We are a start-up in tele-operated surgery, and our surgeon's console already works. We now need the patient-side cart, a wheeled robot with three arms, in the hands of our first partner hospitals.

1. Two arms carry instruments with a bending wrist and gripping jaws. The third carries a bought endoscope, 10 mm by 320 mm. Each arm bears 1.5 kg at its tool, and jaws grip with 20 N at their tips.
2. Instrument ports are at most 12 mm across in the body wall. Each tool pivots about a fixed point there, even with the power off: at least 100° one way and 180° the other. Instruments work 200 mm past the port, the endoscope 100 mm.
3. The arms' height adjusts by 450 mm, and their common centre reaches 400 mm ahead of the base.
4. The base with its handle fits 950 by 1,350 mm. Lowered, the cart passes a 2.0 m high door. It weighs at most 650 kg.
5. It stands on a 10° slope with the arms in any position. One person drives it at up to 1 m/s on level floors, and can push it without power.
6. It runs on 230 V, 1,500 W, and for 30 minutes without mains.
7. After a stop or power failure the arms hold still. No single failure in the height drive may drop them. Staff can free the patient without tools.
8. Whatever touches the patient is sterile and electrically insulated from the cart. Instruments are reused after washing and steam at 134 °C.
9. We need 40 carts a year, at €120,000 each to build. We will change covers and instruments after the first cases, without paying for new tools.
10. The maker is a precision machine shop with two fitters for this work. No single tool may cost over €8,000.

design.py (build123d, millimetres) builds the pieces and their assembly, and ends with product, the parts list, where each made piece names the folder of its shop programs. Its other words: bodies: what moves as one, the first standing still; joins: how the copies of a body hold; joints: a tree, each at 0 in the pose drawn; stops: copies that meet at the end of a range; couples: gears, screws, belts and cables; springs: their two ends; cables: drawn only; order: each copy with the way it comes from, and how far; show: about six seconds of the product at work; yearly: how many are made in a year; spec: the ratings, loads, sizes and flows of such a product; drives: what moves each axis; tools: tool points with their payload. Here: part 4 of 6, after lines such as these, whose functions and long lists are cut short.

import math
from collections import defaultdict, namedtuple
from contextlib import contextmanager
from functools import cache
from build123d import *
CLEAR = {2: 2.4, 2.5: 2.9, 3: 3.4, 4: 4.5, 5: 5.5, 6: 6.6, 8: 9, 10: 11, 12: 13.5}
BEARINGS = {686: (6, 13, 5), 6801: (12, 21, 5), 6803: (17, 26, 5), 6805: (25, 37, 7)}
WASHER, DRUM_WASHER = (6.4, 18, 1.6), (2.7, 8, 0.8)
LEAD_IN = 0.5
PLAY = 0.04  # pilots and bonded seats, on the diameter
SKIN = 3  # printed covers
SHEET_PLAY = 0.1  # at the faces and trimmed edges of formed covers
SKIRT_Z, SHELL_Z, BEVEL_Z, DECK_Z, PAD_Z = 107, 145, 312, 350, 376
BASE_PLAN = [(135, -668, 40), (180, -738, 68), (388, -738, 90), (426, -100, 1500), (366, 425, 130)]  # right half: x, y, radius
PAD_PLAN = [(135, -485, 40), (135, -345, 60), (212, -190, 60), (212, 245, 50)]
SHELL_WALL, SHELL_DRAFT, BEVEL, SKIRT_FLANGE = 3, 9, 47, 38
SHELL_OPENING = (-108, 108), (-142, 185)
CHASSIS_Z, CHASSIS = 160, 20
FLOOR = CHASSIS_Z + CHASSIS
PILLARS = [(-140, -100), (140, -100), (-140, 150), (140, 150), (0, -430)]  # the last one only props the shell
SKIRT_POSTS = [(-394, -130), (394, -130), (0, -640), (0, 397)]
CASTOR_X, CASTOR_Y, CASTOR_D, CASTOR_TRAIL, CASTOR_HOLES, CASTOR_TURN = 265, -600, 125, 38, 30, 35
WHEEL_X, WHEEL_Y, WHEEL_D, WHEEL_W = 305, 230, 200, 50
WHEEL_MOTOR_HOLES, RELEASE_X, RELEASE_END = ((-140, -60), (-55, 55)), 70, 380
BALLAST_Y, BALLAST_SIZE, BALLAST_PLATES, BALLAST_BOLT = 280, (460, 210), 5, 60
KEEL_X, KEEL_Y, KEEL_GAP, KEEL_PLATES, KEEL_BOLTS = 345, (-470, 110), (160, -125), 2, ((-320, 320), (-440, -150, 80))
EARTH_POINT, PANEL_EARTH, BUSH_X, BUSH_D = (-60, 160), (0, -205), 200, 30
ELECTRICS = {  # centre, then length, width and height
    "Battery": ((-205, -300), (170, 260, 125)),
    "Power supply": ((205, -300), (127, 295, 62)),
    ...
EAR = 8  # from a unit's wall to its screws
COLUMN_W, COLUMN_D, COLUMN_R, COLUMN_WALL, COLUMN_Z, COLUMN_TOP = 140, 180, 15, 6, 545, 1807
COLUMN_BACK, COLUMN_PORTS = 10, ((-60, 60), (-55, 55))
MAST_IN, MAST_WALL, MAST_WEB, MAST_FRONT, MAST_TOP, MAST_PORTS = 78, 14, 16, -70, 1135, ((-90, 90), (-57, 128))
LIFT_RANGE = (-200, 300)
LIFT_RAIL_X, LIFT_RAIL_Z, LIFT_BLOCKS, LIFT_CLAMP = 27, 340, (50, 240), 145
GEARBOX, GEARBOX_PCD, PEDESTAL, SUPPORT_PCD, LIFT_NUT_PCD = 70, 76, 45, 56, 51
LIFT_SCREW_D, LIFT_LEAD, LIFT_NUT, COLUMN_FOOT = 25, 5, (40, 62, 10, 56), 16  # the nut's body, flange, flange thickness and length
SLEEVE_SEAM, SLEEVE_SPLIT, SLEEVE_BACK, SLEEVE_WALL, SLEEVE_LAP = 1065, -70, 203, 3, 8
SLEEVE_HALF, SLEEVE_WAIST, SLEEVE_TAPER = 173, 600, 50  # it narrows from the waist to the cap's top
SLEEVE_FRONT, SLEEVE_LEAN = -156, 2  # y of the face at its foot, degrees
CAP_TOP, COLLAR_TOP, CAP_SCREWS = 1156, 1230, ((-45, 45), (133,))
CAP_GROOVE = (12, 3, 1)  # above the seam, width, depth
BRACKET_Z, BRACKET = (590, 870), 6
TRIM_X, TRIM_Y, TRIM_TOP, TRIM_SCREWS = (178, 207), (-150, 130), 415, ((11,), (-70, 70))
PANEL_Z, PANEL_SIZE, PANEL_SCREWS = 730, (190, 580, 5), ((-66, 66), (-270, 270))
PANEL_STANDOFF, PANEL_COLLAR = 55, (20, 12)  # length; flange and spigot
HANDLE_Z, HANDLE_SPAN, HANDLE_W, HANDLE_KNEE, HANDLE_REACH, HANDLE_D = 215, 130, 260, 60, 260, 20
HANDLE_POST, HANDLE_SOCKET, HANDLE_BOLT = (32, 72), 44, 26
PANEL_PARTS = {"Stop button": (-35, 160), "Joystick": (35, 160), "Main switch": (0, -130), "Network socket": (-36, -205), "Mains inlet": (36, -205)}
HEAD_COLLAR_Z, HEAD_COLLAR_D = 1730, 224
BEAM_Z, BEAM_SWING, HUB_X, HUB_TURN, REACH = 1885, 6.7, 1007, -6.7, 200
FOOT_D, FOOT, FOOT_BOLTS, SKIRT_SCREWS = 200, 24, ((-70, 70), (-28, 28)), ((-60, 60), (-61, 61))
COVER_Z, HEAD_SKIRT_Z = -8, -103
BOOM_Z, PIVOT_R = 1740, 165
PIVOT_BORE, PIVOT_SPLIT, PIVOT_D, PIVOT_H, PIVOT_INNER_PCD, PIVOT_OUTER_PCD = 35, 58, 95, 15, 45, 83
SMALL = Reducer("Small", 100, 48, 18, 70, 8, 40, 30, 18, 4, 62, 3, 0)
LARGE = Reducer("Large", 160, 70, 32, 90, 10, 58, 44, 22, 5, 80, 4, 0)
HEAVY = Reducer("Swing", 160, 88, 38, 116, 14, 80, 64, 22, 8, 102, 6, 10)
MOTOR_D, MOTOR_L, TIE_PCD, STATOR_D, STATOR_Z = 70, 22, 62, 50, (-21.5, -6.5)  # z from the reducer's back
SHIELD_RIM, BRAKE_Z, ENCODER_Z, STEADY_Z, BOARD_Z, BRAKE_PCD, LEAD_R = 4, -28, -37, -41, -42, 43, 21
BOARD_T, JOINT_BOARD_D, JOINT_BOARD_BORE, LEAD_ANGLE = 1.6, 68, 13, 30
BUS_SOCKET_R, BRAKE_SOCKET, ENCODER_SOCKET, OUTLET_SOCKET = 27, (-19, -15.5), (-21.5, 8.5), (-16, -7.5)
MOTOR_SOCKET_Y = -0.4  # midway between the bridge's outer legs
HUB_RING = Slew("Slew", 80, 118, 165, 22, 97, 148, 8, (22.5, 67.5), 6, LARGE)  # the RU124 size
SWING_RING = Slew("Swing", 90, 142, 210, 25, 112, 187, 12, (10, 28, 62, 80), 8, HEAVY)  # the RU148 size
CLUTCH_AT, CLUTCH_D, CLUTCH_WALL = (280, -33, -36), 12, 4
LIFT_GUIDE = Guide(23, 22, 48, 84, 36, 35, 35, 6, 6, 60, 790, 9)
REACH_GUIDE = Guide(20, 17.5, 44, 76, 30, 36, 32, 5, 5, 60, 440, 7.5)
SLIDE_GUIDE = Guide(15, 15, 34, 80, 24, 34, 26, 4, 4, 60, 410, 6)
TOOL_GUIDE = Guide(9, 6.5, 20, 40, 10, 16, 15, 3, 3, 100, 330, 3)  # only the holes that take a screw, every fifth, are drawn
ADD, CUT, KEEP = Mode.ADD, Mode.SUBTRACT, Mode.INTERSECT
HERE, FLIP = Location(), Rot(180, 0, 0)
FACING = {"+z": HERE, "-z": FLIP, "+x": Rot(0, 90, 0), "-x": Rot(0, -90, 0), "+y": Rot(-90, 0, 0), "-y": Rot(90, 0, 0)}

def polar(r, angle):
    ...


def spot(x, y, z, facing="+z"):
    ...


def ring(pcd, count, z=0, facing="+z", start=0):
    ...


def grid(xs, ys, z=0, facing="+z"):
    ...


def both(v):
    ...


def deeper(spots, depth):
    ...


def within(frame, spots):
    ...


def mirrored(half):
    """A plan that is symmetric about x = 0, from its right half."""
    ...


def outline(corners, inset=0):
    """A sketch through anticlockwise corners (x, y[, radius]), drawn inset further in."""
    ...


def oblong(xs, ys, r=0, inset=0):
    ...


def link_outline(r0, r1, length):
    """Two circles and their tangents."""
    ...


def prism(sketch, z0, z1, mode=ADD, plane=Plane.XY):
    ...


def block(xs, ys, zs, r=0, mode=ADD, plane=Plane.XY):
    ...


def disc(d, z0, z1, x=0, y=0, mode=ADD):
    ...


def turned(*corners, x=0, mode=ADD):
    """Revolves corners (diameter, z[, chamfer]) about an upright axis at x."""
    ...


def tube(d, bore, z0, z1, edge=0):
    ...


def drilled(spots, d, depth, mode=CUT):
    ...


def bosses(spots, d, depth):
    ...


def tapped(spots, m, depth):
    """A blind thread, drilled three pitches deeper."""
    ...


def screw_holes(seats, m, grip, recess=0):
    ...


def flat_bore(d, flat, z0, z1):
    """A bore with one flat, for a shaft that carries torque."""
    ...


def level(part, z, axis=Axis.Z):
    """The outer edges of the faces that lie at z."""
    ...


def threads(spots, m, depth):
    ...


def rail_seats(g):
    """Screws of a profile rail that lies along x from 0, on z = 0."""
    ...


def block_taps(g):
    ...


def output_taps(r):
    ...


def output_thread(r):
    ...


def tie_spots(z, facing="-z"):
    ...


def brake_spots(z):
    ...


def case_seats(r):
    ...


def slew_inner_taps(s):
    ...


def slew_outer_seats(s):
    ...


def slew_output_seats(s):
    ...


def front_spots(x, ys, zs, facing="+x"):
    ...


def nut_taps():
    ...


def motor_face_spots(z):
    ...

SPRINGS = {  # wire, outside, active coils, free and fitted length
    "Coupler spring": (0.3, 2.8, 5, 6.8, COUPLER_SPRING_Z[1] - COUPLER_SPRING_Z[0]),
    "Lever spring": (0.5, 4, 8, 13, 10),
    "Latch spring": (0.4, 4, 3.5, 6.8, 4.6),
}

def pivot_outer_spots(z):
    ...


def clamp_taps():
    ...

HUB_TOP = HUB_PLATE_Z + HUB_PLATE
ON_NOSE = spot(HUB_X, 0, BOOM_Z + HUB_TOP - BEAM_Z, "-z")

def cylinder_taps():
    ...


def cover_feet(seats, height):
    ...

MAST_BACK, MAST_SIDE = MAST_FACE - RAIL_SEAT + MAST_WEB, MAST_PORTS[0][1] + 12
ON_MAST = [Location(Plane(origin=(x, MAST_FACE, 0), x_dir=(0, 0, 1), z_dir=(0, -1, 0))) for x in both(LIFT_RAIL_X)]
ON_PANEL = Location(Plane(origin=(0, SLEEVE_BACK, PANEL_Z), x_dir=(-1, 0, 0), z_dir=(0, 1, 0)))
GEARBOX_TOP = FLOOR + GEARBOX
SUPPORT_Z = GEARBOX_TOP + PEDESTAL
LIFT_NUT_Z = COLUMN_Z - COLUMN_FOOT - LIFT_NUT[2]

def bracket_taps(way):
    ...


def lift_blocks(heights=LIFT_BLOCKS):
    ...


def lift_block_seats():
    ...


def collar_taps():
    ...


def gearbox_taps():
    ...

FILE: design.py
def make_lift_screw():
    top = LIFT_NUT_Z + LIFT_NUT[3] + LIFT_RANGE[1]
    with BuildPart() as screw:
        turned((0, FLOOR + 42), (14, FLOOR + 42, LEAD_IN), (14, GEARBOX_TOP + 8), (17, GEARBOX_TOP + 8), (17, SUPPORT_Z + 12.03), (LIFT_SCREW_D, SUPPORT_Z + 12.03),
               (LIFT_SCREW_D, top), (34, top), (34, top + 10), (0, top + 10))
        block((6, 8), both(8), (FLOOR, GEARBOX_TOP + 8), mode=CUT)
    return screw.part


def make_lift_nut():
    body, flange, thick, length = LIFT_NUT
    with BuildPart() as nut:
        tube(body, LIFT_SCREW_D + 0.06, LIFT_NUT_Z, LIFT_NUT_Z + length)
        tube(flange, body - 1, LIFT_NUT_Z, LIFT_NUT_Z + thick)
        screw_holes(ring(LIFT_NUT_PCD, 4, LIFT_NUT_Z, "-z", 45), 6, thick)
    return nut.part


def sleeve_half(z):
    return SLEEVE_HALF - SLEEVE_TAPER * (max(z - SLEEVE_WAIST, 0) / (CAP_TOP - SLEEVE_WAIST)) ** 2.6


def sleeve_face(z):
    return SLEEVE_FRONT + (z - 300) * math.tan(math.radians(SLEEVE_LEAN))


def sleeve_body(front, wall=0, past=0):
    """A half of the sleeve, run on past its rim; with wall, its forming tool."""
    plans = []
    for z in range(300, CAP_TOP, 170):
        w, rim = sleeve_half(z), sleeve_half(z) + SLEEVE_WALL + 1.5
        half = ([(w - 6, sleeve_face(z), 22), (w + 0.075 * past, SLEEVE_SPLIT + past)] if front else
                [(rim + 0.05 * past, SLEEVE_SPLIT - SLEEVE_LAP - past), (rim - 14, SLEEVE_BACK, 28)])
        plans.append(Pos(0, 0, z) * outline(mirrored(half), wall))
    with BuildPart() as body:
        loft(plans)
    return body.part


def sleeve_shell(front):
    add(sleeve_body(front, 0, 20))
    add(sleeve_body(front, SLEEVE_WALL, 20), mode=CUT)
    block(both(200), (-200, SLEEVE_SPLIT) if front else (SLEEVE_SPLIT - SLEEVE_LAP, 250), (PAD_Z + 1, SLEEVE_SEAM), mode=KEEP)


def make_sleeve_front():
    with BuildPart() as shell:
        sleeve_shell(True)
    return shell.part


def panel_window():
    return oblong(both(PANEL_SIZE[0] / 2 - 8), both(PANEL_SCREWS[1][1] - 14), 8)


def make_sleeve_rear():
    with BuildPart() as shell:
        sleeve_shell(False)
        prism(panel_window(), -10, 1, CUT, Plane(ON_PANEL))
        drilled(within(ON_PANEL, grid(*PANEL_SCREWS)), PANEL_COLLAR[1] + 0.2, 10)
    return shell.part


def make_sleeve_bracket():
    """Bonded into the front sleeve."""
    (low, top), y = (BRACKET_Z[0] - 20, BRACKET_Z[1] + 20), MAST_PORTS[1][0] + 10
    y0, y1 = (sleeve_face(z) + SLEEVE_WALL + 0.05 for z in (low, top))
    with BuildPart() as bracket:
        prism(outline([(y0, low), (y, low, 6), (y, top, 6), (y1, top)]), -BRACKET / 2, BRACKET / 2, plane=Plane.YZ)
        prism(outline([(y0, low), (y0 + 4, low), (y1 + 4, top), (y1, top)]), -14, 14, plane=Plane.YZ)
        screw_holes(front_spots(BRACKET / 2, MAST_PORTS[1][:1], BRACKET_Z), 4, BRACKET)
    return bracket.part


def cap_plan(z, inset):
    return outline(mirrored([(sleeve_half(z) - 6, sleeve_face(z), 22), (sleeve_half(z) + 2, SLEEVE_SPLIT, 200), (sleeve_half(z) - 9.5, SLEEVE_BACK, 28)]), inset)


def cap_body(wall=0):
    low, top = SLEEVE_SEAM + 1 - wall, CAP_TOP - wall
    with BuildPart() as body:
        loft([Pos(0, 0, z) * cap_plan(z, wall) for z in (low, (low + top) / 2, top)])
        fillet(level(body.part, top), 16 - wall)
        prism(oblong(both(COLUMN_W / 2 + 15), both(COLUMN_D / 2 + 15), 14, wall), top - 10, COLLAR_TOP - wall)
    return body.part


def make_sleeve_cap():
    above, wide, deep = CAP_GROOVE
    groove = SLEEVE_SEAM + above
    with BuildPart() as cap:
        add(cap_body())
        block(both(SLEEVE_HALF), (SLEEVE_FRONT, SLEEVE_BACK + 1), (groove, groove + wide), mode=CUT)
        prism(cap_plan(groove, deep), groove, groove + wide)
        add(cap_body(SKIN), mode=CUT)
        prism(oblong(both(COLUMN_W / 2), both(COLUMN_D / 2), COLUMN_R, -1.5), CAP_TOP, COLLAR_TOP, CUT)
        cover_feet(grid(*CAP_SCREWS, MAST_TOP + 4), CAP_TOP - MAST_TOP - 1)
    return cap.part


def make_foot_trim():
    """x outward, from the sleeve's flank."""
    wide, long, high = TRIM_X[1] - TRIM_X[0], (TRIM_Y[1] - TRIM_Y[0]) / 2, TRIM_TOP - PAD_Z
    plan = lambda w, l: outline([(0, -l), (w, -l, 0.7 * w), (w, l, 0.7 * w), (0, l)])
    with BuildPart() as trim:
        loft([plan(wide, long), Pos(0, 0, high) * plan(12, long - 45)])
        loft([Pos(-1, 0, 6.5) * plan(wide - 6, long - 12), Pos(-1, 0, high - 4) * plan(11, long - 45)], mode=CUT)
        drilled(grid(*TRIM_SCREWS, 0, "-z"), 2.3, 6.5)
    return trim.part


def make_head_collar():
    top = BEAM_Z + HEAD_SKIRT_Z - 1
    with BuildPart() as collar:
        disc(HEAD_COLLAR_D, HEAD_COLLAR_Z, top)
        fillet(level(collar.part, HEAD_COLLAR_Z), 2)
        disc(HEAD_COLLAR_D - 2 * SKIN, HEAD_COLLAR_Z + SKIN, top, mode=CUT)
        prism(oblong(both(COLUMN_W / 2), both(COLUMN_D / 2), COLUMN_R, -0.4), HEAD_COLLAR_Z, top, CUT)
        cover_feet(deeper(collar_taps(), -4), (HEAD_COLLAR_D - COLUMN_W) / 2 - 1)
    return collar.part


# ---------------------------------------------------------------- base

def base_plan(inset=0):
    return outline(mirrored(BASE_PLAN), inset)


def castor_places():
    return grid(both(CASTOR_X), (CASTOR_Y,), CHASSIS_Z)


def castor_seats():
    return grid(both(CASTOR_HOLES), both(CASTOR_HOLES), CHASSIS)


def wheel_places():
    return [Pos(-WHEEL_X, WHEEL_Y, WHEEL_D / 2) * Rot(0, 0, 180), Pos(WHEEL_X, WHEEL_Y, WHEEL_D / 2)]


def wheel_motor_seats():
    return grid(*WHEEL_MOTOR_HOLES, CHASSIS_Z - WHEEL_D / 2 - 10, "-z")


def ballast_spots(z):
    return grid(both(BALLAST_BOLT), (BALLAST_Y,), z)


def pillar_spots(z, facing="+z"):
    return [spot(x, y, z, facing) for x, y in PILLARS]


def ear_spots(name):
    length, width, _ = ELECTRICS[name][1]
    return grid(both(length / 2 + EAR), (0,), 3) if length > width else grid((0,), both(width / 2 + EAR), 3)


def unit_place(name):
    return Pos(*ELECTRICS[name][0], FLOOR)


def bush_spots():
    return grid(both(BUSH_X), (WHEEL_Y - 95,), FLOOR)


def make_cable_bush():
    with BuildPart() as bush:
        turned((BUSH_D - 6, 2), (BUSH_D + 6, 2), (BUSH_D + 6, 0), (BUSH_D + 0.1, 0), (BUSH_D + 0.1, -CHASSIS - 1, LEAD_IN), (BUSH_D - 6, -CHASSIS - 1))
    return bush.part


def make_keel_plate():
    """Ballast under the chassis."""
    with BuildPart() as plate:
        (half, front), (low, back) = KEEL_GAP, KEEL_Y
        prism(outline(mirrored([(KEEL_X, low, 20), (KEEL_X, back, 10), (half, back, 10), (half, front, 20)])), 0, CHASSIS)
        drilled(grid(*KEEL_BOLTS, CHASSIS) + pillar_spots(CHASSIS)[-1:], 12, CHASSIS)
    return plate.part


def make_chassis():
    with BuildPart() as plate:
        prism(base_plan(12), CHASSIS_Z, FLOOR)
        for x in both(WHEEL_X):
            block((x - WHEEL_W / 2 - 6, x + WHEEL_W / 2 + 6), (WHEEL_Y - 88, WHEEL_Y + 88), (CHASSIS_Z, FLOOR), 8, CUT)
        drilled(bush_spots(), BUSH_D, CHASSIS)  # the wheel drives' cables
        drilled(grid(*KEEL_BOLTS, FLOOR), 10, CHASSIS)
        drilled([Pos(*EARTH_POINT, FLOOR)], 5, CHASSIS)
        screw_holes(grid(*MAST_PORTS, FLOOR), 12, CHASSIS)
        screw_holes(deeper(gearbox_taps()[0], -CHASSIS) + pillar_spots(FLOOR), 6, CHASSIS)
        screw_holes([c * s for c in castor_places() for s in castor_seats()], 8, CHASSIS)
        drilled(deeper([w * s for w in wheel_places() for s in wheel_motor_seats()], 10), 8, CHASSIS)
        drilled(ballast_spots(FLOOR), 10, CHASSIS)
        drilled([Pos(x, y, FLOOR) for x, y in SKIRT_POSTS], 6, CHASSIS)
        drilled(deeper([unit_place(name) * s for name in ELECTRICS for s in ear_spots(name)], 3), 5, CHASSIS)
    return plate.part


def make_counterweight():
    """Offsets the arms' overhang."""
    with BuildPart() as plate:
        block(both(BALLAST_SIZE[0] / 2), both(BALLAST_SIZE[1] / 2), (0, CHASSIS), 20)
        drilled(grid(both(BALLAST_BOLT), (0,), CHASSIS), 12, CHASSIS)
    return plate.part


def make_large_washer(bore, d, thick):
    with BuildPart() as washer:
        tube(d, bore, 0, thick)
    return washer.part


def make_shell_pillar():
    length = PAD_Z - SHELL_WALL - FLOOR
    with BuildPart() as pillar:
        disc(20, 0, length)
        tapped([Pos(0, 0, length), FLIP], 6, 16)
    return pillar.part


def tapered(plan, heights, insets):
    """plan(inset), drawn in evenly between two heights."""
    rise = heights[1] - heights[0]
    return extrude(Pos(0, 0, heights[0]) * plan(insets[0]), rise, dir=(0, 0, 1), taper=math.degrees(math.atan2(insets[1] - insets[0], rise)))


def shell_body(wall=0, below=0):
    """The shell's outside; with wall, its forming tool."""
    draft = SHELL_DRAFT / (BEVEL_Z - SHELL_Z)
    profile = outline([(0, SHELL_Z), (400, SHELL_Z), (400, DECK_Z), (SHELL_DRAFT + BEVEL, DECK_Z), (SHELL_DRAFT, BEVEL_Z)], wall)
    (knee, knee_z), (edge, deck) = ((v.X, v.Y) for v in profile.vertices().sort_by(Axis.X)[1:3])
    low, top, rise = SHELL_Z - below, PAD_Z - wall, PAD_Z - DECK_Z
    pad = lambda inset: outline(mirrored(PAD_PLAN), inset + wall * math.tan(math.radians(22.5)))
    with BuildPart() as body:
        tapered(base_plan, (low, knee_z), (knee - draft * (knee_z - low), knee))
        tapered(base_plan, (knee_z, deck), (knee, edge))
        fillet(level(body.part, deck) + [e for e in body.edges() if abs(e.bounding_box().min.Z - knee_z) < 0.01 and e.bounding_box().size.Z < 0.01], 12 - wall)
        tapered(pad, (deck - 1, top), (-rise - 1, 0))
        fillet(level(body.part, top), 8 - wall)
        fillet(next(f for f in body.faces().filter_by(Plane.XY) if f.inner_wires()).inner_wires()[0].edges(), 10 + wall)
    return body.part


def trim_places():
    return [Pos(0, sum(TRIM_Y) / 2, PAD_Z) * Rot(0, 0, a) * Pos(TRIM_X[0], 0, 0) for a in (0, 180)]


def trim_seats():
    return [place * seat for place in trim_places() for seat in grid(*TRIM_SCREWS, -SHELL_WALL, "-z")]


def make_base_shell():
    with BuildPart() as shell:
        add(shell_body())
        add(shell_body(SHELL_WALL, 1), mode=CUT)
        block(*SHELL_OPENING, (DECK_Z, PAD_Z), 8, CUT)
        screw_holes(pillar_spots(PAD_Z)[:-1], 6, 10)
        screw_holes(trim_seats(), 3, SHELL_WALL)
    return shell.part


def skirt_body(wall=0, above=0):
    top = SHELL_Z - 1 + above
    with BuildPart() as body:
        extrude(Pos(0, 0, top) * base_plan(wall + 1 + (SHELL_Z - top) / 12), top - SKIRT_Z - wall, dir=(0, 0, -1), taper=math.degrees(math.atan(1 / 12)))
        fillet(level(body.part, SKIRT_Z + wall), 12 - wall)
    return body.part


def make_base_skirt():
    with BuildPart() as skirt:
        add(skirt_body())
        add(skirt_body(SKIN, 1), mode=CUT)
        prism(base_plan(SKIRT_FLANGE), SKIRT_Z, SHELL_Z, CUT)
        screw_holes([spot(x, y, SKIRT_Z, "-z") for x, y in SKIRT_POSTS], 6, 10)
    return skirt.part


def make_castor_plate():
    """z from the chassis' underside."""
    with BuildPart() as plate:
        block(both(CASTOR_HOLES + 10), both(CASTOR_HOLES + 10), (-10, 0), 8)
        turned((0, -10), (30, -10), (30, -16), (40, -16), (40, -22), (0, -22))
        drilled(deeper(castor_seats(), CHASSIS), 8, 10)
    return plate.part


CASTOR_AXLE = spot(0, CASTOR_TRAIL, CASTOR_D / 2 - CHASSIS_Z, "+x")


def make_castor_fork():
    axle = CASTOR_AXLE.position
    with BuildPart() as fork:
        turned((0, -30), (62, -30, 3), (62, -10.05), (30.1, -10.05), (30.1, -15.95), (40.1, -15.95), (40.1, -22.05), (0, -22.05))
        bosses(deeper([CASTOR_AXLE], -15), CASTOR_D - 10, 30)
        block(both(15), (-22, 29), (axle.Z, -29))
        drilled(deeper([CASTOR_AXLE], -15), 12.06, 30)
    return fork.part


def make_castor_wheels():
    with BuildPart() as pair:
        for z in both(1):
            turned((0, z * 15.1), (CASTOR_D, z * 15.1, 2), (CASTOR_D, z * 42, 5), (CASTOR_D - 26, z * 42), (CASTOR_D - 32, z * 39), (24, z * 41), (20, z * 43), (0, z * 43))
        disc(12, -16, 16)
    return pair.part


def make_wheel_motor():
    """x outward along the axle, from the wheel's middle."""
    top, (x0, x1) = CHASSIS_Z - WHEEL_D / 2, (WHEEL_MOTOR_HOLES[0][0] - 12, -WHEEL_W / 2 - 10)
    with BuildPart() as motor:
        block((x0, x1), both(WHEEL_MOTOR_HOLES[1][1] + 10), (top - 10, top), 6)
        block(both(42), (-42, top - 5), (x0, x1), 10, plane=Plane.YZ)
        bosses([spot(x0 + 1, 0, 0, "+x")], 76, 110)
        drilled([spot(x1, 0, 0, "+x")], 25.06, 60)
        drilled([spot(x1 - 44.95, 0, 0, "+x")], 36.1, 15.1)
        screw_holes(wheel_motor_seats(), 8, 10)
    return motor.part


def make_brake_release():
    """Lifts a wheel's brake by hand, from under the skirt's rear edge; y from the axle; it is drawn without its travel."""
    with BuildPart() as lever:
        block(both(5), (0, RELEASE_END - WHEEL_Y), (-24, -14))
        bosses([spot(0, RELEASE_END - WHEEL_Y, -19, "+y")], 24, 40)
        drilled([spot(6, 0, 0, "+x")], 76, 12)
    return lever.part


def make_wheel_motor_shaft():
    half = WHEEL_W / 2
    with BuildPart() as shaft:
        turned((0, -half - 70), (36, -half - 70), (36, -half - 55), (25, -half - 55), (25, 3, LEAD_IN), (0, 3))
        block((10.5, 15), both(15), (-half - 2, 3), mode=CUT)
        drilled([Pos(0, 0, 3)], 10, 24)
    return shaft.part


def make_drive_wheel():
    half = WHEEL_W / 2
    with BuildPart() as wheel:
        turned((11, 3), (20, 3), (20, -half), (WHEEL_D, -half, 6), (WHEEL_D, half, 6), (WHEEL_D - 40, half), (WHEEL_D - 50, 10), (11, 10))
        flat_bore(25 + PLAY, 10.5 + PLAY / 2, -half, 3)
    return wheel.part


def make_unit(name):
    length, width, height = ELECTRICS[name][1]
    with BuildPart() as case:
        block(both(length / 2), both(width / 2), (0, height), 3)
        block(*((both(length / 2 + 2 * EAR), both(20)) if length > width else (both(20), both(width / 2 + 2 * EAR))), (0, 3), 3)
        screw_holes(ear_spots(name), 5, 3)
    return case.part



FLANGED = {  # the body's diameter, or its width and height; its depth; the flange; one of the two screws
    "Joystick": ((30,), 40, (34, 50), (0, 20)),
    "Network socket": ((23.6,), 28, (26, 31), (-9.5, 12)),  # D size
    "Mains inlet": ((28, 32), 45, (44, 36), (18, 0)),  # IEC 60320 C14, with fuse drawer
}


def panel_place(name):
    return Pos(*PANEL_PARTS[name], PANEL_SIZE[2])


def flange_seats(name):
    x, y = FLANGED[name][3]
    return [Pos(x, y, 3), Pos(-x, -y, 3)]


def flanged_body(name, play=0):
    size = [v + play for v in FLANGED[name][0]]
    with BuildSketch() as section:
        RectangleRounded(*size, 2) if len(size) > 1 else Circle(size[0] / 2)
    return section.sketch


PANEL_DEPTH = SLEEVE_BACK + SHEET_PLAY - MAST_BACK
HANDLE_SEAT = 9 - PANEL_DEPTH


def handle_feet(z, facing="+z"):
    return grid(both(HANDLE_SPAN / 2), (HANDLE_Z,), z, facing)


def handle_bolts(z):
    return [foot * Pos(0, y) for foot in handle_feet(z) for y in both(HANDLE_BOLT)]


def make_handle_post():
    """Takes a leg of the handle straight to the mast; z from the panel's back."""
    with BuildPart() as post:
        block(*(both(v / 2) for v in HANDLE_POST), (-PANEL_DEPTH, 0), 5)
        turned((0, 0), (HANDLE_D + 1.1, 0), (HANDLE_D + 0.1, -LEAD_IN), (HANDLE_D + 0.1, -HANDLE_SOCKET), (0, -HANDLE_SOCKET), mode=CUT)
        screw_holes([spot(0, 0, HANDLE_SEAT, "-z")], 8, PANEL_DEPTH, HANDLE_SEAT + PANEL_DEPTH)
        screw_holes(grid((0,), both(HANDLE_BOLT)), 8, PANEL_DEPTH)
    return post.part


def make_panel_collar():
    """The panel's screw tightens on its spigot, and the sleeve's wall lies free on its flange; z from the panel's back."""
    (flange, spigot_d), low, shoulder = PANEL_COLLAR, PANEL_STANDOFF - PANEL_DEPTH, -SHEET_PLAY - SLEEVE_WALL
    with BuildPart() as collar:
        turned((CLEAR[6], low), (flange, low), (flange, shoulder, 0.3), (spigot_d, shoulder), (spigot_d, 0, 0.3), (CLEAR[6], 0))
    return collar.part


def make_rear_panel():
    width, height, thick = PANEL_SIZE
    with BuildPart() as panel:
        block(both(width / 2), both(height / 2 - 10), (0, thick), 12)
        screw_holes(grid(*PANEL_SCREWS, thick), 6, thick)
        drilled(handle_feet(thick), HANDLE_D + 0.5, thick)
        screw_holes(handle_bolts(thick), 8, thick)
        drilled([panel_place(name) for name in PANEL_PARTS if name not in FLANGED], 22.3, thick)
        for name in FLANGED:
            prism(Pos(*PANEL_PARTS[name]) * flanged_body(name, 0.4), 0, thick, CUT)
        drilled(deeper([panel_place(name) * s for name in FLANGED for s in flange_seats(name)], 3), 3, thick)
        drilled([Pos(*PANEL_EARTH, thick)], 4, thick)
        for y in range(-60, 81, 20):
            prism(Pos(-50, y) * link_outline(3, 3, 100), 0, thick, CUT)  # vents
    return panel.part


def make_handle():
    half, end = HANDLE_SPAN / 2, -PANEL_SIZE[2] - HANDLE_SOCKET
    with BuildPart() as handle:
        with BuildLine(Plane.XZ) as path:
            FilletPolyline(*mirrored([(-half, end), (-half, HANDLE_KNEE), (-HANDLE_W / 2, HANDLE_REACH)]), radius=2 * HANDLE_D)
        with BuildSketch(Pos(-half, 0, end)) as rod:
            Circle(HANDLE_D / 2)
        sweep(rod.sketch, path.line)
        tapped(grid(both(half), (0,), end, "-z"), 8, 20)
    return handle.part


def make_panel_switch(knob):
    """For a 22 mm hole of IEC 60947-5-1."""
    with BuildPart() as switch:
        turned((0, -42), (19, -42), (19, -16), (22, -16), (22, 0), (29, 0), (29, 7, 1), (16, 7), (16, 14), (knob, 14, 1), (knob, 26, 4), (0, 26))
    return switch.part


def make_switch_nut(d=22, flats=27, height=5):
    with BuildPart() as nut:
        with BuildSketch():
            RegularPolygon(flats / 2, 6, major_radius=False)
            Circle(d / 2, mode=CUT)
        extrude(amount=height)
    return nut.part


def make_clutch_button():
    with BuildPart() as button:
        turned((0, -12), (9, -12), (9, -9), (CLUTCH_D, -9), (CLUTCH_D, 0), (17, 0), (17, 2, 1), (10, 2), (10, 3.5, LEAD_IN), (0, 3.5))
    return button.part


def make_flanged(name):
    (d, *_), depth, (width, height), _ = FLANGED[name]
    with BuildPart() as part:
        block(both(width / 2), both(height / 2), (0, 3), 3)
        prism(flanged_body(name), -depth, 0)
        screw_holes(flange_seats(name), 3, 3)
        if name == "Joystick":
            turned((0, 3), (26, 3), (10, 16), (10, 26), (20, 34), (20, 50, 5), (0, 50))
        else:
            block(both(0.4 * d), both(0.27 * d), (-13, 3), 1, CUT)
    return part.part


# ---------------------------------------------------------------- the pieces

LIGHT, DARK, BLACK = "#c9c7c4 paint", "#45484a paint", "#151515 paint"
ALUMINIUM, EXTRUSION, STEEL, STAINLESS = "aluminium 6061-T6", "aluminium 6063-T6", "mild steel S235", "stainless steel 303"
pieces = {}


def made(material, finish, *names):
    for name in names:
        pieces[name] = {"folder": name.lower().replace(" ", "_"), "material": material, "finish": finish}


def bought(what, finish, parts, tapped_holes=None):
    """One unit: its parts with their grams; the first has the tapped holes."""
    for k, (name, grams) in enumerate(parts.items()):
        pieces[name] = {"bought": what, "finish": finish, "grams": grams, **({"threads": tapped_holes} if tapped_holes and k == 0 else {})}


made(STEEL, DARK, "Chassis", "Counterweight", "Keel plate", "Beam tube", "Column foot")
made("steel C45", DARK, "Side plate")
made("ABS", LIGHT, "Hub pan", "Base shell", "Sleeve rear")
made("ABS", DARK, "Base skirt", "Sleeve front", "Boom cover")
made("PA12", DARK, "Sleeve cap", "Foot trim", "Head collar", "Head dome", "Root cover", "Middle cover", "Nose cover", "Bezel")
made("PA12", LIGHT, "Head skirt", "Hub drum", "Hub nose upper", "Hub nose lower", "Cheek cap", "Pitch cap", "Carriage cover",
     "Yaw cover upper", "Yaw cover lower", "Left yaw cover upper", "Left yaw cover lower")
made("PA12", BLACK, "Beam shroud")
made("PA12", "white plastic", "Sleeve bracket")
made("PA12", "#c9c7c4 plastic", "Adapter plate", "Endoscope adapter plate", "Adapter lid", "Drape cuff")  # sterilised in the drape's pack, and used once
made("PPSU", "#c9c7c4 plastic", "Adapter disc", "Cannula head", "Endoscope cannula head", "Instrument sole", "Instrument cover", "Endoscope cover", "Latch lever")
made("acetal (POM)", "#c9c7c4 plastic", "Tube steady", "Band shoe")
made("PA6", "#e6e1d3 plastic", "Pulley bush")
CABLE_TUBES = {SMALL: "Cable tube", LARGE: "Long cable tube", HEAVY: "Swing cable tube"}
made("stainless steel 304", "stainless steel", *CABLE_TUBES.values(), *SPRINGS, "Ribbon duct", "Swing shim", "Slew shim", "Side shim")
made(EXTRUSION, "aluminium", "Mast")
made(EXTRUSION, LIGHT, "Column", "Boom", "Inner post", "Outer post")
made(ALUMINIUM, "aluminium", "Shell pillar", "Pedestal", "Head plate", "Beam foot", "Nose block", "Pivot post", "Slider plate", "Guide tube", "Motor housing", "End shield",
     "Yaw spine", "Elbow pulley", "Left elbow pulley", "Rail pulley", "Slider", "Ribbon clamp", "Handle post", "Panel collar")
made(ALUMINIUM, LIGHT, "Rear panel", "Handle", "Hub plate", "Boom root", "Boom end", "Saddle", "Post foot", "Fork neck", "Fork hood", "Drive cheek", "Idler cheek", "Tilt housing",
     "Tilt lid", "Yaw housing", "Pitch housing", "Left pitch housing", "Upper link", "Left upper link", "Fore link", "Upper cover", "Fore cover", "Rail lug", "Instrument rail", "Rail cover",
     "Motor deck")
made(STAINLESS, "stainless steel", "Rotor shaft", "Swing rotor shaft", "Elbow pin", "Rail pin", "Coupler", "Capstan", "Capstan drum", "Roll capstan", "Roll drum", "Idler block", "Idler",
     "Elbow spacer", "Rail spacer", "Guide spacer", "Cannula mount", "Cannula lever", "Instrument chassis", "Cable bridge")
made("stainless steel 420", "stainless steel", "Jaw", "Wrist yoke", "Wrist clevis", "Wrist sheave", "Guide sheave")
for name in ("Wrist pin", "Jaw pin", "Yoke pin"):  # cold-drawn bar, +C800 to EN 10088-3, yield 500 MPa, set by orbital riveting
    made("stainless steel 304", "stainless steel", name)
    pieces[name]["set"] = True
made("stainless steel 316", "blackened steel", "Cannula", "Endoscope cannula")
made("stainless steel 316", BLACK, "Instrument shaft")  # hard-drawn tube, yield 700 MPa
made(STAINLESS, "blackened steel", "Instrument hub", "Endoscope hub")
made("FR4", "green", "Joint board", "Carriage board", "Hub board")

for r, grams, torque in ((SMALL, (235, 110, 55), 28), (LARGE, (580, 245, 140), 67), (HEAVY, (1150, 520, 280), 178)):
    bought(f"strain wave reducer with output bearing, hollow, {r.ratio}:1, {torque} Nm", "steel", dict(zip((f"{r.name} reducer case", f"{r.name} reducer output", f"{r.name} wave generator"), grams)))
    pieces[f"{r.name} reducer output"]["threads"] = threads(output_taps(r), r.screw, output_thread(r))
for r in (LARGE, HEAVY):
    pieces[f"{r.name} reducer case"]["threads"] = threads(tie_spots(-r.nose - r.flange), 3, 10)
bought("frameless torque motor 50 x 14, 48 V 200 W, 0.54 Nm, peak 1.75 Nm", "copper", {"Stator": 105, "Rotor": 30})
bought("spring-applied brake 48 V 7 W, 0.8 Nm", "blackened steel", {"Brake": 75, "Brake hub": 18})
bought("spring-applied brake 48 V 7 W, 3.2 Nm", "blackened steel", {"Swing brake": 370, "Swing brake hub": 40})
bought("dual absolute magnetic ring encoder for motor and output, 19 bit, 3.3 V, SPI", "green plastic", {"Encoder": 10, "Encoder ring": 6, "Output ring": 2})
for s, grams in ((HUB_RING, (1150, 1450)), (SWING_RING, (1850, 3050))):
    bought(f"crossed roller bearing {s.bore} x {s.d} x {s.h}, drilled to order", "steel", dict(zip((f"{s.name} inner ring", f"{s.name} outer ring"), grams)), threads(slew_inner_taps(s), s.screw, 16))
bought("crossed roller bearing 35 x 95 x 15, drilled to order", "steel", {"Pivot outer ring": 400, "Pivot inner ring": 220}, threads(pivot_outer_spots(-PIVOT_H), 5, PIVOT_H))
bought("spring-applied claw lock with absolute CANopen angle sensor, 24 V 12 W, 120 Nm", "blackened steel", {"Pivot lock": 520, "Pivot lock hub": 170})
for code in BEARINGS:
    pieces[f"Bearing {code} inner"] = pieces[f"Bearing {code} outer"] = {"bought": f"BEARING {code}"}
for code in (686, 6801):  # the instruments' bearings are of 440C, with a grease that bears steam
    pieces[f"Bearing {code} inner"].update(material="stainless steel 420", finish="stainless steel")
for name, g, grams in (("Lift", LIFT_GUIDE, (2530, 510)), ("Reach", REACH_GUIDE, (970, 300)), ("Slide", SLIDE_GUIDE, (590, 220))):
    bought(f"profile rail size {round(g.w / 5) * 5} x {g.length}", "steel", {f"{name} rail": grams[0]})
    bought(f"ball runner block size {round(g.w / 5) * 5}", "steel", {f"{name} block": grams[1]}, threads(block_taps(g), g.block_screw, g.thread))
bought("miniature linear guide MGN9H x 330", "steel", {"Tool block": 26, "Tool guide": 125}, threads(block_taps(TOOL_GUIDE), 3, TOOL_GUIDE.thread))
bought("spring-applied rail brake size 15, 24 V 8 W, 400 N", "blackened steel", {"Rail brake": 180}, threads(clamp_taps(), 4, SLIDE_GUIDE.thread))
bought("hollow ball spline 30 x 455, with flanged nut, end collar and cross hole", "steel", {"Spline nut": 760, "Spline shaft": 1730})
bought("spring-applied rod brake for a 30 mm shaft, 24 V 12 W, 800 N", "blackened steel", {"Post brake": 480})
bought("draw-wire sensor 750 mm, absolute, CANopen, 24 V", "black plastic", {"Draw-wire sensor": 45})
bought("spring-applied rail clamp size 25, 48 V 20 W, 1200 N", "blackened steel", {"Lift clamp": 620}, threads(block_taps(LIFT_GUIDE), 6, LIFT_GUIDE.thread))
bought("constant-force spring balancer with 2 mm wire rope, set to 87 N, 400 mm of stroke after a 360 mm leader", "black plastic", {"Balancer": 380})
bought("rubber buffer 34 x 11 x 10", "black rubber", {"Slide bumper": 5})
pieces["Slide bumper"]["material"] = "rubber"
bought("right-angle servo gearmotor 48 V 400 W, 10:1, with brake and encoder", "black paint", {"Lift motor": 3600, "Lift motor shaft": 250}, threads(sum(gearbox_taps(), []), 6, 14))
bought("ball screw 25 x 5", "steel", {"Lift screw": 2500, "Lift nut": 430})
bought("flanged support unit for ball screws, 17 mm, angular contact pair", "blackened steel", {"Screw support": 650})
bought("electric cylinder 48 V 100 W, 200 mm, 1000 N, with brake and encoder", "aluminium", {"Reach cylinder": 1900, "Reach rod": 650}, threads(cylinder_taps(), 6, 12))
bought("twin-wheel swivel castor 125 mm, 300 kg", "#2a2a2a plastic", {"Castor plate": 520, "Castor fork": 900, "Castor wheels": 850}, threads(deeper(castor_seats(), CHASSIS), 8, 10))
bought("servo gearmotor 48 V 200 W, 25:1, with encoder, brake and latching hand release", "black paint", {"Wheel motor shaft": 430, "Wheel motor": 5400, "Brake release": 110}, threads([Pos(0, 0, 3)], 10, 24))
bought("drive wheel 200 x 50, polyurethane tread, 25 mm bore", "#2a2a2a plastic", {"Drive wheel": 3200})
bought("LiFePO4 battery 48 V 20 Ah, with protection and thermistor", "black plastic", {"Battery": 9500})
bought("medical power supply and charger 230 V to 48 V 1500 W, 90% efficient, output set to 1300 W", "aluminium", {"Power supply": 2600})
bought("real-time controller with CAN master, 48 V 40 W", "aluminium", {"Cart controller": 1500})
bought("four-axis servo drive 48 V 15 A, with brake outputs", "aluminium", {"Base servo drive": 900})
bought("safety relay with 48 V 60 A contactors and fuses", "yellow plastic", {"Safety unit": 900})
STEM = [{"male": True, "d": 22, "pitch": 1.5, "from": (0, 0, 0), "to": (0, 0, -16)}]
bought("emergency stop button 22 mm, 2 NC, 24 V", "red plastic", {"Stop button": 60}, STEM)
bought("rotary main switch 22 mm, 3 poles, 230 V 16 A, 48 V DC 6 A", "black plastic", {"Main switch": 55}, STEM)
bought("nylon cable bush for a 30 mm hole", "black plastic", {"Cable bush": 7})
bought("large washer ISO 7093, 6.4 x 18 x 1.6", "steel", {"Shell washer": 3})
bought("switch nut M22 x 1.5", "black plastic", {"Switch nut": 4}, [{"male": False, "d": 22, "pitch": 1.5, "from": (0, 0, 0), "to": (0, 0, 5)}])
bought("Hall joystick, two axes, with dead-man button, 5 V", "black plastic", {"Joystick": 70})
bought("RJ45 panel socket, D size", "black plastic", {"Network socket": 20})
bought("IEC 60320 C14 inlet with filter and fuses, 230 V 10 A", "black plastic", {"Mains inlet": 70})
bought("4.3 inch touch display 24 V 4 W, with its cover glass cut to outline", "#30332f plastic", {"Display": 190})
for name, length, grams in (("Upper", 577, 14), ("Fore", 792, 20)):  # the shoes stretch each by 0.3 to 0.4 mm, to about 300 N
    bought(f"endless steel band 6.35 wide, 5 plies of 0.1, {length} mm, with two welded anchors", "stainless steel", {f"{name} band": grams, f"{name} anchor": 1.4})
    pieces[f"{name} band"].update(material="stainless spring steel 301", flexible=True)
for name, what, grams in (("Cannula seal", "trocar seal cap with duckbill valve, 8 mm", 2), ("Endoscope seal", "trocar seal cap with duckbill valve, 10 mm", 2), ("Shaft septum", "silicone septum 7 x 3, pierced", 0.15)):
    bought(what, "#c9c7c4 rubber", {name: grams})
    pieces[name].update(material="silicone", flexible=True)
bought("shoulder screw 4 x 7, M3", "stainless steel", {"Lever screw": 2}, [{**threads([HERE], 3, 6)[0], "male": True}])
bought("sealed push-pull camera socket, size 0B, 9 contacts", "stainless steel", {"Camera socket": 4})
bought("sealed push button 12 mm, 1 NO, 24 V 3 A", "#c9c7c4 plastic", {"Clutch button": 5}, [{"male": True, "d": CLUTCH_D, "pitch": 0.75, "from": (0, 0, 0), "to": (0, 0, -9)}])
bought("switch nut M12 x 0.75", "zinc steel", {"Clutch nut": 1}, [{"male": False, "d": CLUTCH_D, "pitch": 0.75, "from": (0, 0, 0), "to": (0, 0, 2.5)}])
bought("ball screw drive 6 x 2 with 19 mm servo motor 24 V 30 W, brake and encoder", "steel", {"Feed nut": 30, "Feed motor": 95, "Feed screw": 78, "Feed bearing": 14}, threads(nut_taps(), 3, 3.7))
bought("servo gearmotor 16 mm, 24 V 8 W, 111:1, 0.45 Nm, with encoder and cross-drilled shaft", "steel", {"Tool motor": 52, "Tool motor shaft": 1}, threads(motor_face_spots(0), 2, 4.5))
bought("stereo endoscope 10 x 320 mm, chip on tip, with LED light", "blackened steel", {"Endoscope": 120})
for name, size, grams in (("Swing stop", "10 x 30", 18), ("Stop pin", "8 x 28", 11), ("Stop arm", "8 x 40", 16), ("Turn stop", "5 x 16", 2.5), ("Foot pin", "10 x 45", 28), ("Idler pin", "2 x 6, stainless C1", 0.15), ("Drive pin", "1 x 6", 0.04)):
    bought(f"hardened dowel pin ISO 8734, {size}", "steel", {name: grams})
for name, size in (("Lap dowel", "4x24"), ("Lug dowel", "3x16"), ("Dowel", "3x8")):
    pieces[name] = {"bought": f"ISO2338 {size}"}
A4 = {"material": "stainless steel 316", "finish": "stainless steel"}
pieces["Mount dowel"] = {"bought": "ISO2338 3x16", **A4}
bought("coiled spring pin ISO 8751, light duty, 2 x 16, stainless", "stainless steel", {"Latch pin": 0.15})
bought("knurled thumb screw DIN 464, M3 x 16, stainless", "stainless steel", {"Thumb screw": 4}, [{**threads([HERE], 3, 16)[0], "male": True}])
bought("large washer DIN 9021, 2.7 x 8 x 0.8, stainless", "stainless steel", {"Drum washer": 0.3})
bought("dry plain bush 2 x 3.5 x 2.4, bearing-grade PEEK, 150 MPa", "black plastic", {"Idler bush": 0.02})
bought("barrel nipple 1.2 x 1.5, stainless, swaged on its cable", "stainless steel", {"Cable nipple": 0.01})
bought("Luer flush port, stainless, with PTFE lance 1.6 x 440", "stainless steel", {"Flush port": 3})
for name, m, length, grams in (("Cover standoff", 4, 30, 8), ("Panel standoff", 6, 60, 38), ("Skirt standoff", 6, 50, 32)):
    bought(f"hexagon standoff M{m} x {length}, male and female", "zinc steel", {name: grams},
           [*threads([Pos(0, 0, length)], m, 3 * m), {**threads([HERE], m, 2 * m)[0], "male": True}])
SCREWS = {"Cap": "ISO4762 M", "Button": "ISO7380 M", "Countersunk": "ISO10642 M", "Set": "ISO4026 M", "Tapping": "TAPPING "}


# ---------------------------------------------------------------- bookkeeping: each copy's place and body, and its step in the order

places, bodies, envelopes, open_steps = defaultdict(list), defaultdict(list), {}, [[]]
joins, joints, drives, couples, stops, springs, cables, tools = ([] for _ in range(8))


def point(frame, *p):
    return [round(v, 4) for v in (frame * Pos(*p)).position]


def way(frame, facing="+z"):
    return [round(v, 6) for v in (frame * FACING[facing]).z_axis.direction]


def copy_of(piece, body, place):
    places[piece].append(place)
    bodies[body].append(f"{piece}-{len(places[piece])}")
    return bodies[body][-1]


def step(names, direction):
    open_steps[-1].append({"put": names, "from": direction})


def put(piece, body, place=HERE, facing="+z"):
    """One copy, which comes from the side of it that is named."""
    name = copy_of(piece, body, place)
    step([name], way(place, facing))
    return name


def put_round(piece, body, place, *moves):
    """One copy that comes round a corner; the moves (facing, length) lead from its place outward."""
    open_steps[-1].append({"put": [copy_of(piece, body, place)], "path": [[round(length * v, 4) for v in way(place, facing)] for facing, length in moves]})


def put_unit(parts, place, facing="+z"):
    """The parts of a bought unit, each with its body."""
    names = [copy_of(piece, body, place) for piece, body in parts.items()]
    step(names, way(place, facing))
    return names

def put_all(piece, body, spots, facing="+z"):
    sides = defaultdict(list)
    for s in spots:
        sides[tuple(way(s, facing))].append(copy_of(piece, body, s))
    for direction, names in sides.items():
        step(names, list(direction))
    return sum(sides.values(), [])


def screws(m, length, body, frame, seats, kind="Cap", stainless=False):
    name = f"{kind} screw {'' if kind == 'Tapping' else 'M'}{m}x{length}{' A4' * stainless}"
    pieces[name] = {"bought": f"{SCREWS[kind]}{m}x{length}", **(A4 if stainless else {})}
    return put_all(name, body, within(frame, seats))


def bearing(code, inner, outer, place, facing="+z"):
    return put_unit({f"Bearing {code} inner": inner, f"Bearing {code} outer": outer}, place, facing)


@contextmanager
def aside(name, frame=HERE, facing="+z"):
    """What is built on the bench and then goes in as one."""
    open_steps.append([])
    yield
    steps = open_steps.pop()
    open_steps[-1].append({"group": name, "steps": steps})
    step(["@" + name], way(frame, facing))


def join(kind, a, *others):
    joins.extend([a, b, kind] for b in others)


def joint(name, on, moves, frame, limits=None, now=0, kind="hinge", facing="+z", **more):
    """About or along the frame's axis; limits are counted from the joint's own zero, and now is where it stands."""
    joints.append({"name": name, "type": kind, "on": on, "moves": moves, "at": point(frame, 0, 0, 0), "axis": way(frame, facing), **more,
                   **({"range": [v - now for v in limits]} if limits else {})})


def drive(name, by, rated, peak, speed, brake=True):
    drives.append({"joint": name, "by": list(by), "rated": rated, "peak": peak, "speed": speed, "brake": brake})


def spring(piece, seat, pushed, place, facing="+z"):
    """A coil spring that stands at place, between two bodies."""
    springs.append({"copy": put(piece, seat, place, facing), "from": [seat, point(place, 0, 0, 0)], "to": [pushed, point(place, 0, 0, SPRINGS[piece][-1])]})


def cable(d, *route, finish="black rubber"):
    """The route names bodies, frames and points (x, y, z, heading); a point lies on the last body, in the last frame."""
    through, frame = [], HERE
    for item in route:
        if isinstance(item, str):
            body = item
        elif isinstance(item, Location):
            frame = item
        else:
            heading = way(frame, item[3]) if isinstance(item[3], str) else [round(v, 4) for v in ((frame * Pos(*item[3])).position - frame.position).normalized()]
            through.append([body, point(frame, *item[:3]), heading])
    cables.append({"d": d, "finish": finish, "through": through})


def end_stops(name, *pairs):
    limits = next(j["range"] for j in joints if j["name"] == name)
    stops.extend({"joint": name, "at": at, "between": list(pair)} for at, pair in zip(limits, pairs))


def with_travel(steps):
    """Gives each step the travel that takes its copies clear of those they lie in or against; returns all the steps' copies."""
    there, groups = [], {}
    for entry in steps:
        if "group" in entry:
            groups["@" + entry["group"]] = with_travel(entry["steps"])
            continue
        coming = [box for name in entry["put"] for box in groups.get(name) or [envelopes[name]]]
        if "from" in entry:
            overlaps = [b.span(entry["from"])[1] - a.span(entry["from"])[0] for a in coming for b in there if a.reaches(b) and b.reaches(a)]
            low, high = zip(*(box.span(entry["from"]) for box in coming))
            entry["travel"] = round(min(max(overlaps, default=0) + 3, max(high) - min(low) + 150))
        there += coming
    return there


class Envelope:
    """A copy's box, in its own axes."""

    def __init__(self, box, place):
        self.axes = [way(place, facing) for facing in ("+x", "+y", "+z")]
        self.corners = [point(place, x, y, z) for x in (box.min.X, box.max.X) for y in (box.min.Y, box.max.Y) for z in (box.min.Z, box.max.Z)]
        self.centre, self.radius = point(place, *box.center()), box.diagonal / 2
        self.spans = [self.span(axis) for axis in self.axes]

    def span(self, axis):
        values = [sum(a * b for a, b in zip(corner, axis)) for corner in self.corners]
        return min(values), max(values)

    def reaches(self, other):
        return math.dist(self.centre, other.centre) <= self.radius + other.radius and all(
            low - 0.1 <= (span := other.span(axis))[1] and span[0] <= high + 0.1 for axis, (low, high) in zip(self.axes, self.spans))


def copies(name, piece):
    box = piece.bounding_box()
    envelopes.update({f"{name}-{k}": Envelope(box, place) for k, place in enumerate(places[name], 1)})
    return [place * piece for place in places[name]]


# ---------------------------------------------------------------- putting the cart together

RATINGS = {SMALL: (30, 54, 180), LARGE: (60, 150, 60), HEAVY: (60, 150, 10)}  # N m, peak N m, degrees a second


def fit_drive(r, name, fixed, moving, frame, output, axis, limits, now, rides=False):
    """Reducer, motor, brake, encoder and board go into their housing from behind; if it rides, that housing is the joint's moving side."""
    rotor, back = f"{name} rotor", frame * Pos(0, 0, -r.nose - r.flange)
    tail, sized = back * Pos(0, 0, -r.extra), lambda piece: f"Swing {piece.lower()}" if r is HEAVY else piece
    unit = [copy_of(f"{r.name} {piece}", body, place) for piece, body, place in (("reducer case", fixed, frame), ("reducer output", moving, output), ("wave generator", rotor, frame))]
    step(unit, way(frame, "-z"))
    if r is not SMALL:
        screws(r.flange_screw, 25 if r is HEAVY else 16, fixed, frame, case_seats(r))
    liner = put(CABLE_TUBES[r], moving, output, "-z")
    housing, stator = put("Motor housing", fixed, back, "-z"), put("Stator", fixed, back, "-z")
    with aside(rotor, back, "-z"):
        shaft, magnets = put(sized("Rotor shaft"), rotor, back), put("Rotor", rotor, back)
        front, rear = bearing(6803, rotor, fixed, back * Pos(0, 0, -6)), bearing(6803, rotor, fixed, back * Pos(0, 0, BRAKE_Z + 1), "-z")
    shield = put("End shield", fixed, back, "-z")
    screws(3, 40 if r is SMALL else 35, fixed, back, tie_spots(-MOTOR_L - SHIELD_RIM))
    _, brake_hub = put_unit({sized("Brake"): fixed, sized("Brake hub"): rotor}, back, "-z")
    _, rotor_ring, output_ring = put_unit({"Encoder": fixed, "Encoder ring": rotor, "Output ring": moving}, tail, "-z")
    put("Tube steady", fixed, tail, "-z")
    board = tail * spot(0, 0, BOARD_Z, "-z")
    put("Joint board", fixed, board)
    screws(2.5, 20 + r.extra, fixed, tail, brake_spots(BOARD_Z - BOARD_T))
    join("glue", liner, unit[1], output_ring)
    join("glue", housing, stator)
    join("glue", shaft, magnets, unit[2], brake_hub, rotor_ring)
    join("press", shaft, front[0], rear[0])
    join("press", housing, front[1])
    join("press", shield, rear[1])
    joint(name, *((moving, fixed) if rides else (fixed, moving)), axis, limits, now)
    lead = polar(LEAD_R, LEAD_ANGLE)
    cable(2.5, fixed, back, (*lead, STATOR_Z[0], "-z"), tail, (*lead, BOARD_Z - BOARD_T, "-z"))
    cable(1, fixed, board, (lead[0], -lead[1], BOARD_T, "+z"), (15, -7, BOARD_T + 3.4, (-1, 1, 0)), (16, 0, BOARD_T + 2, (1, 0.5, -0.3)), (BUS_SOCKET_R - 4, MOTOR_SOCKET_Y, BOARD_T + 1, "+x"))
    for (x, y), z in ((ENCODER_SOCKET, -3), (BRAKE_SOCKET, -4.7)):  # flat leads round the board's edge
        cable(0.5, fixed, board * Rot(0, 0, math.degrees(math.atan2(y, x - 8))), (STATOR_D / 2, 0, z, "+x"), (JOINT_BOARD_D / 2 - 2, 0, z, "+x"), (JOINT_BOARD_D / 2 + 0.5, 0, 1, "+z"),
              board, (x - 3, y, BOARD_T + 1.5, "+x"))
    joint(rotor, fixed, rotor, axis)
    couples.append({"follows": rotor, "drive": name, "ratio": r.ratio if rides else -r.ratio, "between": [unit[2], unit[1]], "unit": True})
    drive(name, (stator, magnets), *RATINGS[r])


def fit_slew_ring(s, fixed, moving, frame, output):
    rings = [copy_of(f"{s.name} outer ring", fixed, frame), copy_of(f"{s.name} inner ring", moving, output)]
    step(rings, way(frame))
    screws(s.screw, 30 if s is SWING_RING else 25, fixed, frame, slew_outer_seats(s))
    put(f"{s.name} shim", moving, output)
    return rings[0]


def bolt_to_slew_ring(s, body, output):
    on_bearing, on_reducer = slew_output_seats(s)
    screws(s.screw, 30 if s is SWING_RING else 25, body, output, on_bearing)
    screws(s.reducer.screw, 25 if s is SWING_RING else 20, body, output, on_reducer)


def fit_rail(name, g, body, frame, length):
    rail = put(f"{name} rail", body, frame)
    screws(g.screw, length, body, frame, rail_seats(g))
    return rail


def shell_screws(seats):
    put_all("Shell washer", "base", seats)
    screws(6, 16, "base", HERE, deeper(seats, -WASHER[2]), "Button")


def build_base():
    join("press", put("Chassis", "base"), *put_all("Cable bush", "base", bush_spots()))
    for side, place, turn, wheel in zip(("left", "right"), castor_places(), both(CASTOR_TURN), wheel_places()):
        fork = place * Rot(0, 0, -turn)
        step([copy_of("Castor plate", "base", place), copy_of("Castor fork", f"{side} castor", fork), copy_of("Castor wheels", f"{side} castor wheels", fork * CASTOR_AXLE)], [0, 0, -1])
        screws(8, 30, "base", place, castor_seats())
        joint(f"{side} castor swivel", "base", f"{side} castor", place)
        joint(f"{side} castor roll", f"{side} castor", f"{side} castor wheels", fork * CASTOR_AXLE)
        axle = wheel * FACING["+x"]
        with aside(f"{side} wheel drive", facing="-z"):
            unit = [copy_of("Wheel motor", "base", wheel), copy_of("Wheel motor shaft", f"{side} wheel", axle)]
            step([*unit, copy_of("Brake release", "base", Pos(math.copysign(RELEASE_X, turn), WHEEL_Y, WHEEL_D / 2))], way(wheel))
            put("Drive wheel", f"{side} wheel", axle)
            screws(10, 25, f"{side} wheel", axle, [Pos(0, 0, 10)])
        screws(8, 25, "base", wheel, wheel_motor_seats())
        joint(f"{side} wheel", "base", f"{side} wheel", Pos(wheel.position), facing="+x")
        drive(f"{side} wheel", unit, 14, 42, 570)
    motor, shaft = put_unit({"Lift motor": "base", "Lift motor shaft": "lift screw"}, HERE)
    screws(6, 30, "base", HERE, deeper(gearbox_taps()[0], -CHASSIS))
    put("Pedestal", "base")
    screws(6, 30, "base", HERE, deeper(gearbox_taps()[1], -20))
    support = put("Screw support", "base")
    screws(6, 20, "base", HERE, ring(SUPPORT_PCD, 4, SUPPORT_Z + 12))
    screw, nut = put_unit({"Lift screw": "lift screw", "Lift nut": "column"}, HERE)
    join("glue", shaft, screw)
    put("Column foot", "column")
    screws(6, 25, "column", HERE, ring(LIFT_NUT_PCD, 4, LIFT_NUT_Z, "-z", 45))
    with aside("mast"):
        put("Mast", "base")
        for rail in ON_MAST:
            fit_rail("Lift", LIFT_GUIDE, "base", rail * Pos(LIFT_RAIL_Z, 0, 0), 30)
    screws(12, 50, "base", HERE, grid(*MAST_PORTS, CHASSIS_Z, "-z"))
    with aside("column"):
        put("Column", "column")
        put_all("Lift clamp", "column", lift_blocks([LIFT_CLAMP]), "-z")  # they hold the column if screw, gearing or motor brake fails
        put_all("Lift block", "column", lift_blocks(), "-z")
        screws(6, 16, "column", HERE, lift_block_seats())
    screws(10, 40, "column", HERE, grid(*COLUMN_PORTS, COLUMN_Z - COLUMN_FOOT, "-z"))
    joint("lift", "base", "column", Pos(0, 0, COLUMN_Z), LIFT_RANGE, kind="slide")
    joint("lift screw", "base", "lift screw", Pos(0, 0, SUPPORT_Z))
    couples.append({"follows": "lift screw", "drive": "lift", "ratio": -360 / LIFT_LEAD, "between": [screw, nut], "unit": True})
    drive("lift", (motor, shaft), 7000, 14000, 25)
    end_stops("lift", (nut, support), (nut, screw))
    for k in range(BALLAST_PLATES):
        put("Counterweight", "base", Pos(0, BALLAST_Y, FLOOR + k * CHASSIS))
    screws(10, 120, "base", HERE, ballast_spots(FLOOR + BALLAST_PLATES * CHASSIS))
    for k in range(KEEL_PLATES):
        put("Keel plate", "base", Pos(0, 0, CHASSIS_Z - (k + 1) * CHASSIS), "-z")
    screws(10, 55, "base", HERE, grid(*KEEL_BOLTS, CHASSIS_Z - KEEL_PLATES * CHASSIS, "-z"))
    screws(5, 10, "base", HERE, [Pos(*EARTH_POINT, FLOOR)])
    for name in ELECTRICS:
        put(name, "base", unit_place(name))
        screws(5, 12, "base", unit_place(name), ear_spots(name))
    put_all("Shell pillar", "base", pillar_spots(FLOOR))
    screws(6, 30, "base", HERE, pillar_spots(CHASSIS_Z, "-z"))
    with aside("base shell"):
        put("Base shell", "base")
        put_all("Foot trim", "base", [place * Pos(0, 0, SHEET_PLAY) for place in trim_places()])
        screws(2.9, 9.5, "base", HERE, trim_seats(), "Tapping")
    shell_screws(pillar_spots(PAD_Z)[:-1])
    put_all("Skirt standoff", "base", [spot(x, y, CHASSIS_Z, "-z") for x, y in SKIRT_POSTS])
    put("Base skirt", "base", facing="-z")
    shell_screws([spot(x, y, SKIRT_Z - SHEET_PLAY, "-z") for x, y in SKIRT_POSTS])


def build_sleeve():
    with aside("front sleeve", facing="-y"):
        front = put("Sleeve front", "base")
        join("glue", front, *put_all("Sleeve bracket", "base", grid(both(MAST_SIDE + BRACKET / 2), (0,)), "+y"))
    screws(4, 12, "base", HERE, deeper(bracket_taps(1) + bracket_taps(-1), -BRACKET))
    put_all("Panel standoff", "base", within(ON_PANEL, grid(*PANEL_SCREWS, MAST_BACK - SLEEVE_BACK)))
    panel = ON_PANEL * Pos(0, 0, SHEET_PLAY)
    with aside("rear sleeve", panel):
        put("Sleeve rear", "base")
        put_all("Panel collar", "base", within(panel, grid(*PANEL_SCREWS)), "-z")
    with aside("rear panel", panel):
        put("Rear panel", "base", panel)
        put("Handle", "base", panel * Pos(0, HANDLE_Z, PANEL_SIZE[2]))
        put_all("Handle post", "base", within(panel, handle_feet(0)), "-z")
        screws(8, 25, "base", panel, handle_feet(HANDLE_SEAT, "-z"))
        screws(4, 5, "base", panel, [spot(*PANEL_EARTH, 0, "-z")])
        for name in PANEL_PARTS:
            place = panel * panel_place(name)
            put(name, "base", place)
            if name in FLANGED:
                screws(3, 8, "base", place, flange_seats(name), "Button")
            else:
                put("Switch nut", "base", place * spot(0, 0, -PANEL_SIZE[2], "-z"))
    screws(8, 85, "base", panel, handle_bolts(PANEL_SIZE[2]))
    screws(6, 25, "base", panel, grid(*PANEL_SCREWS, PANEL_SIZE[2]), "Button")
    put("Sleeve cap", "base")
    screws(4, 12, "base", HERE, grid(*CAP_SCREWS, MAST_TOP + 4))
    put("Head collar", "column")
    screws(4, 10, "column", HERE, deeper(collar_taps(), -4))


BEAM = Pos(0, 0, BEAM_Z) * Rot(0, 0, BEAM_SWING - 90)
HUB = BEAM * Pos(HUB_X, 0, BOOM_Z - BEAM_Z) * Rot(0, 0, HUB_TURN)
HEAD_PLATE, BEAM_FOOT, NOSE, HUB_FLANGE = Pos(0, 0, BEAM_Z - FOOT), BEAM * Pos(0, 0, -FOOT), BEAM * ON_NOSE, HUB * spot(0, 0, HUB_TOP, "-z")
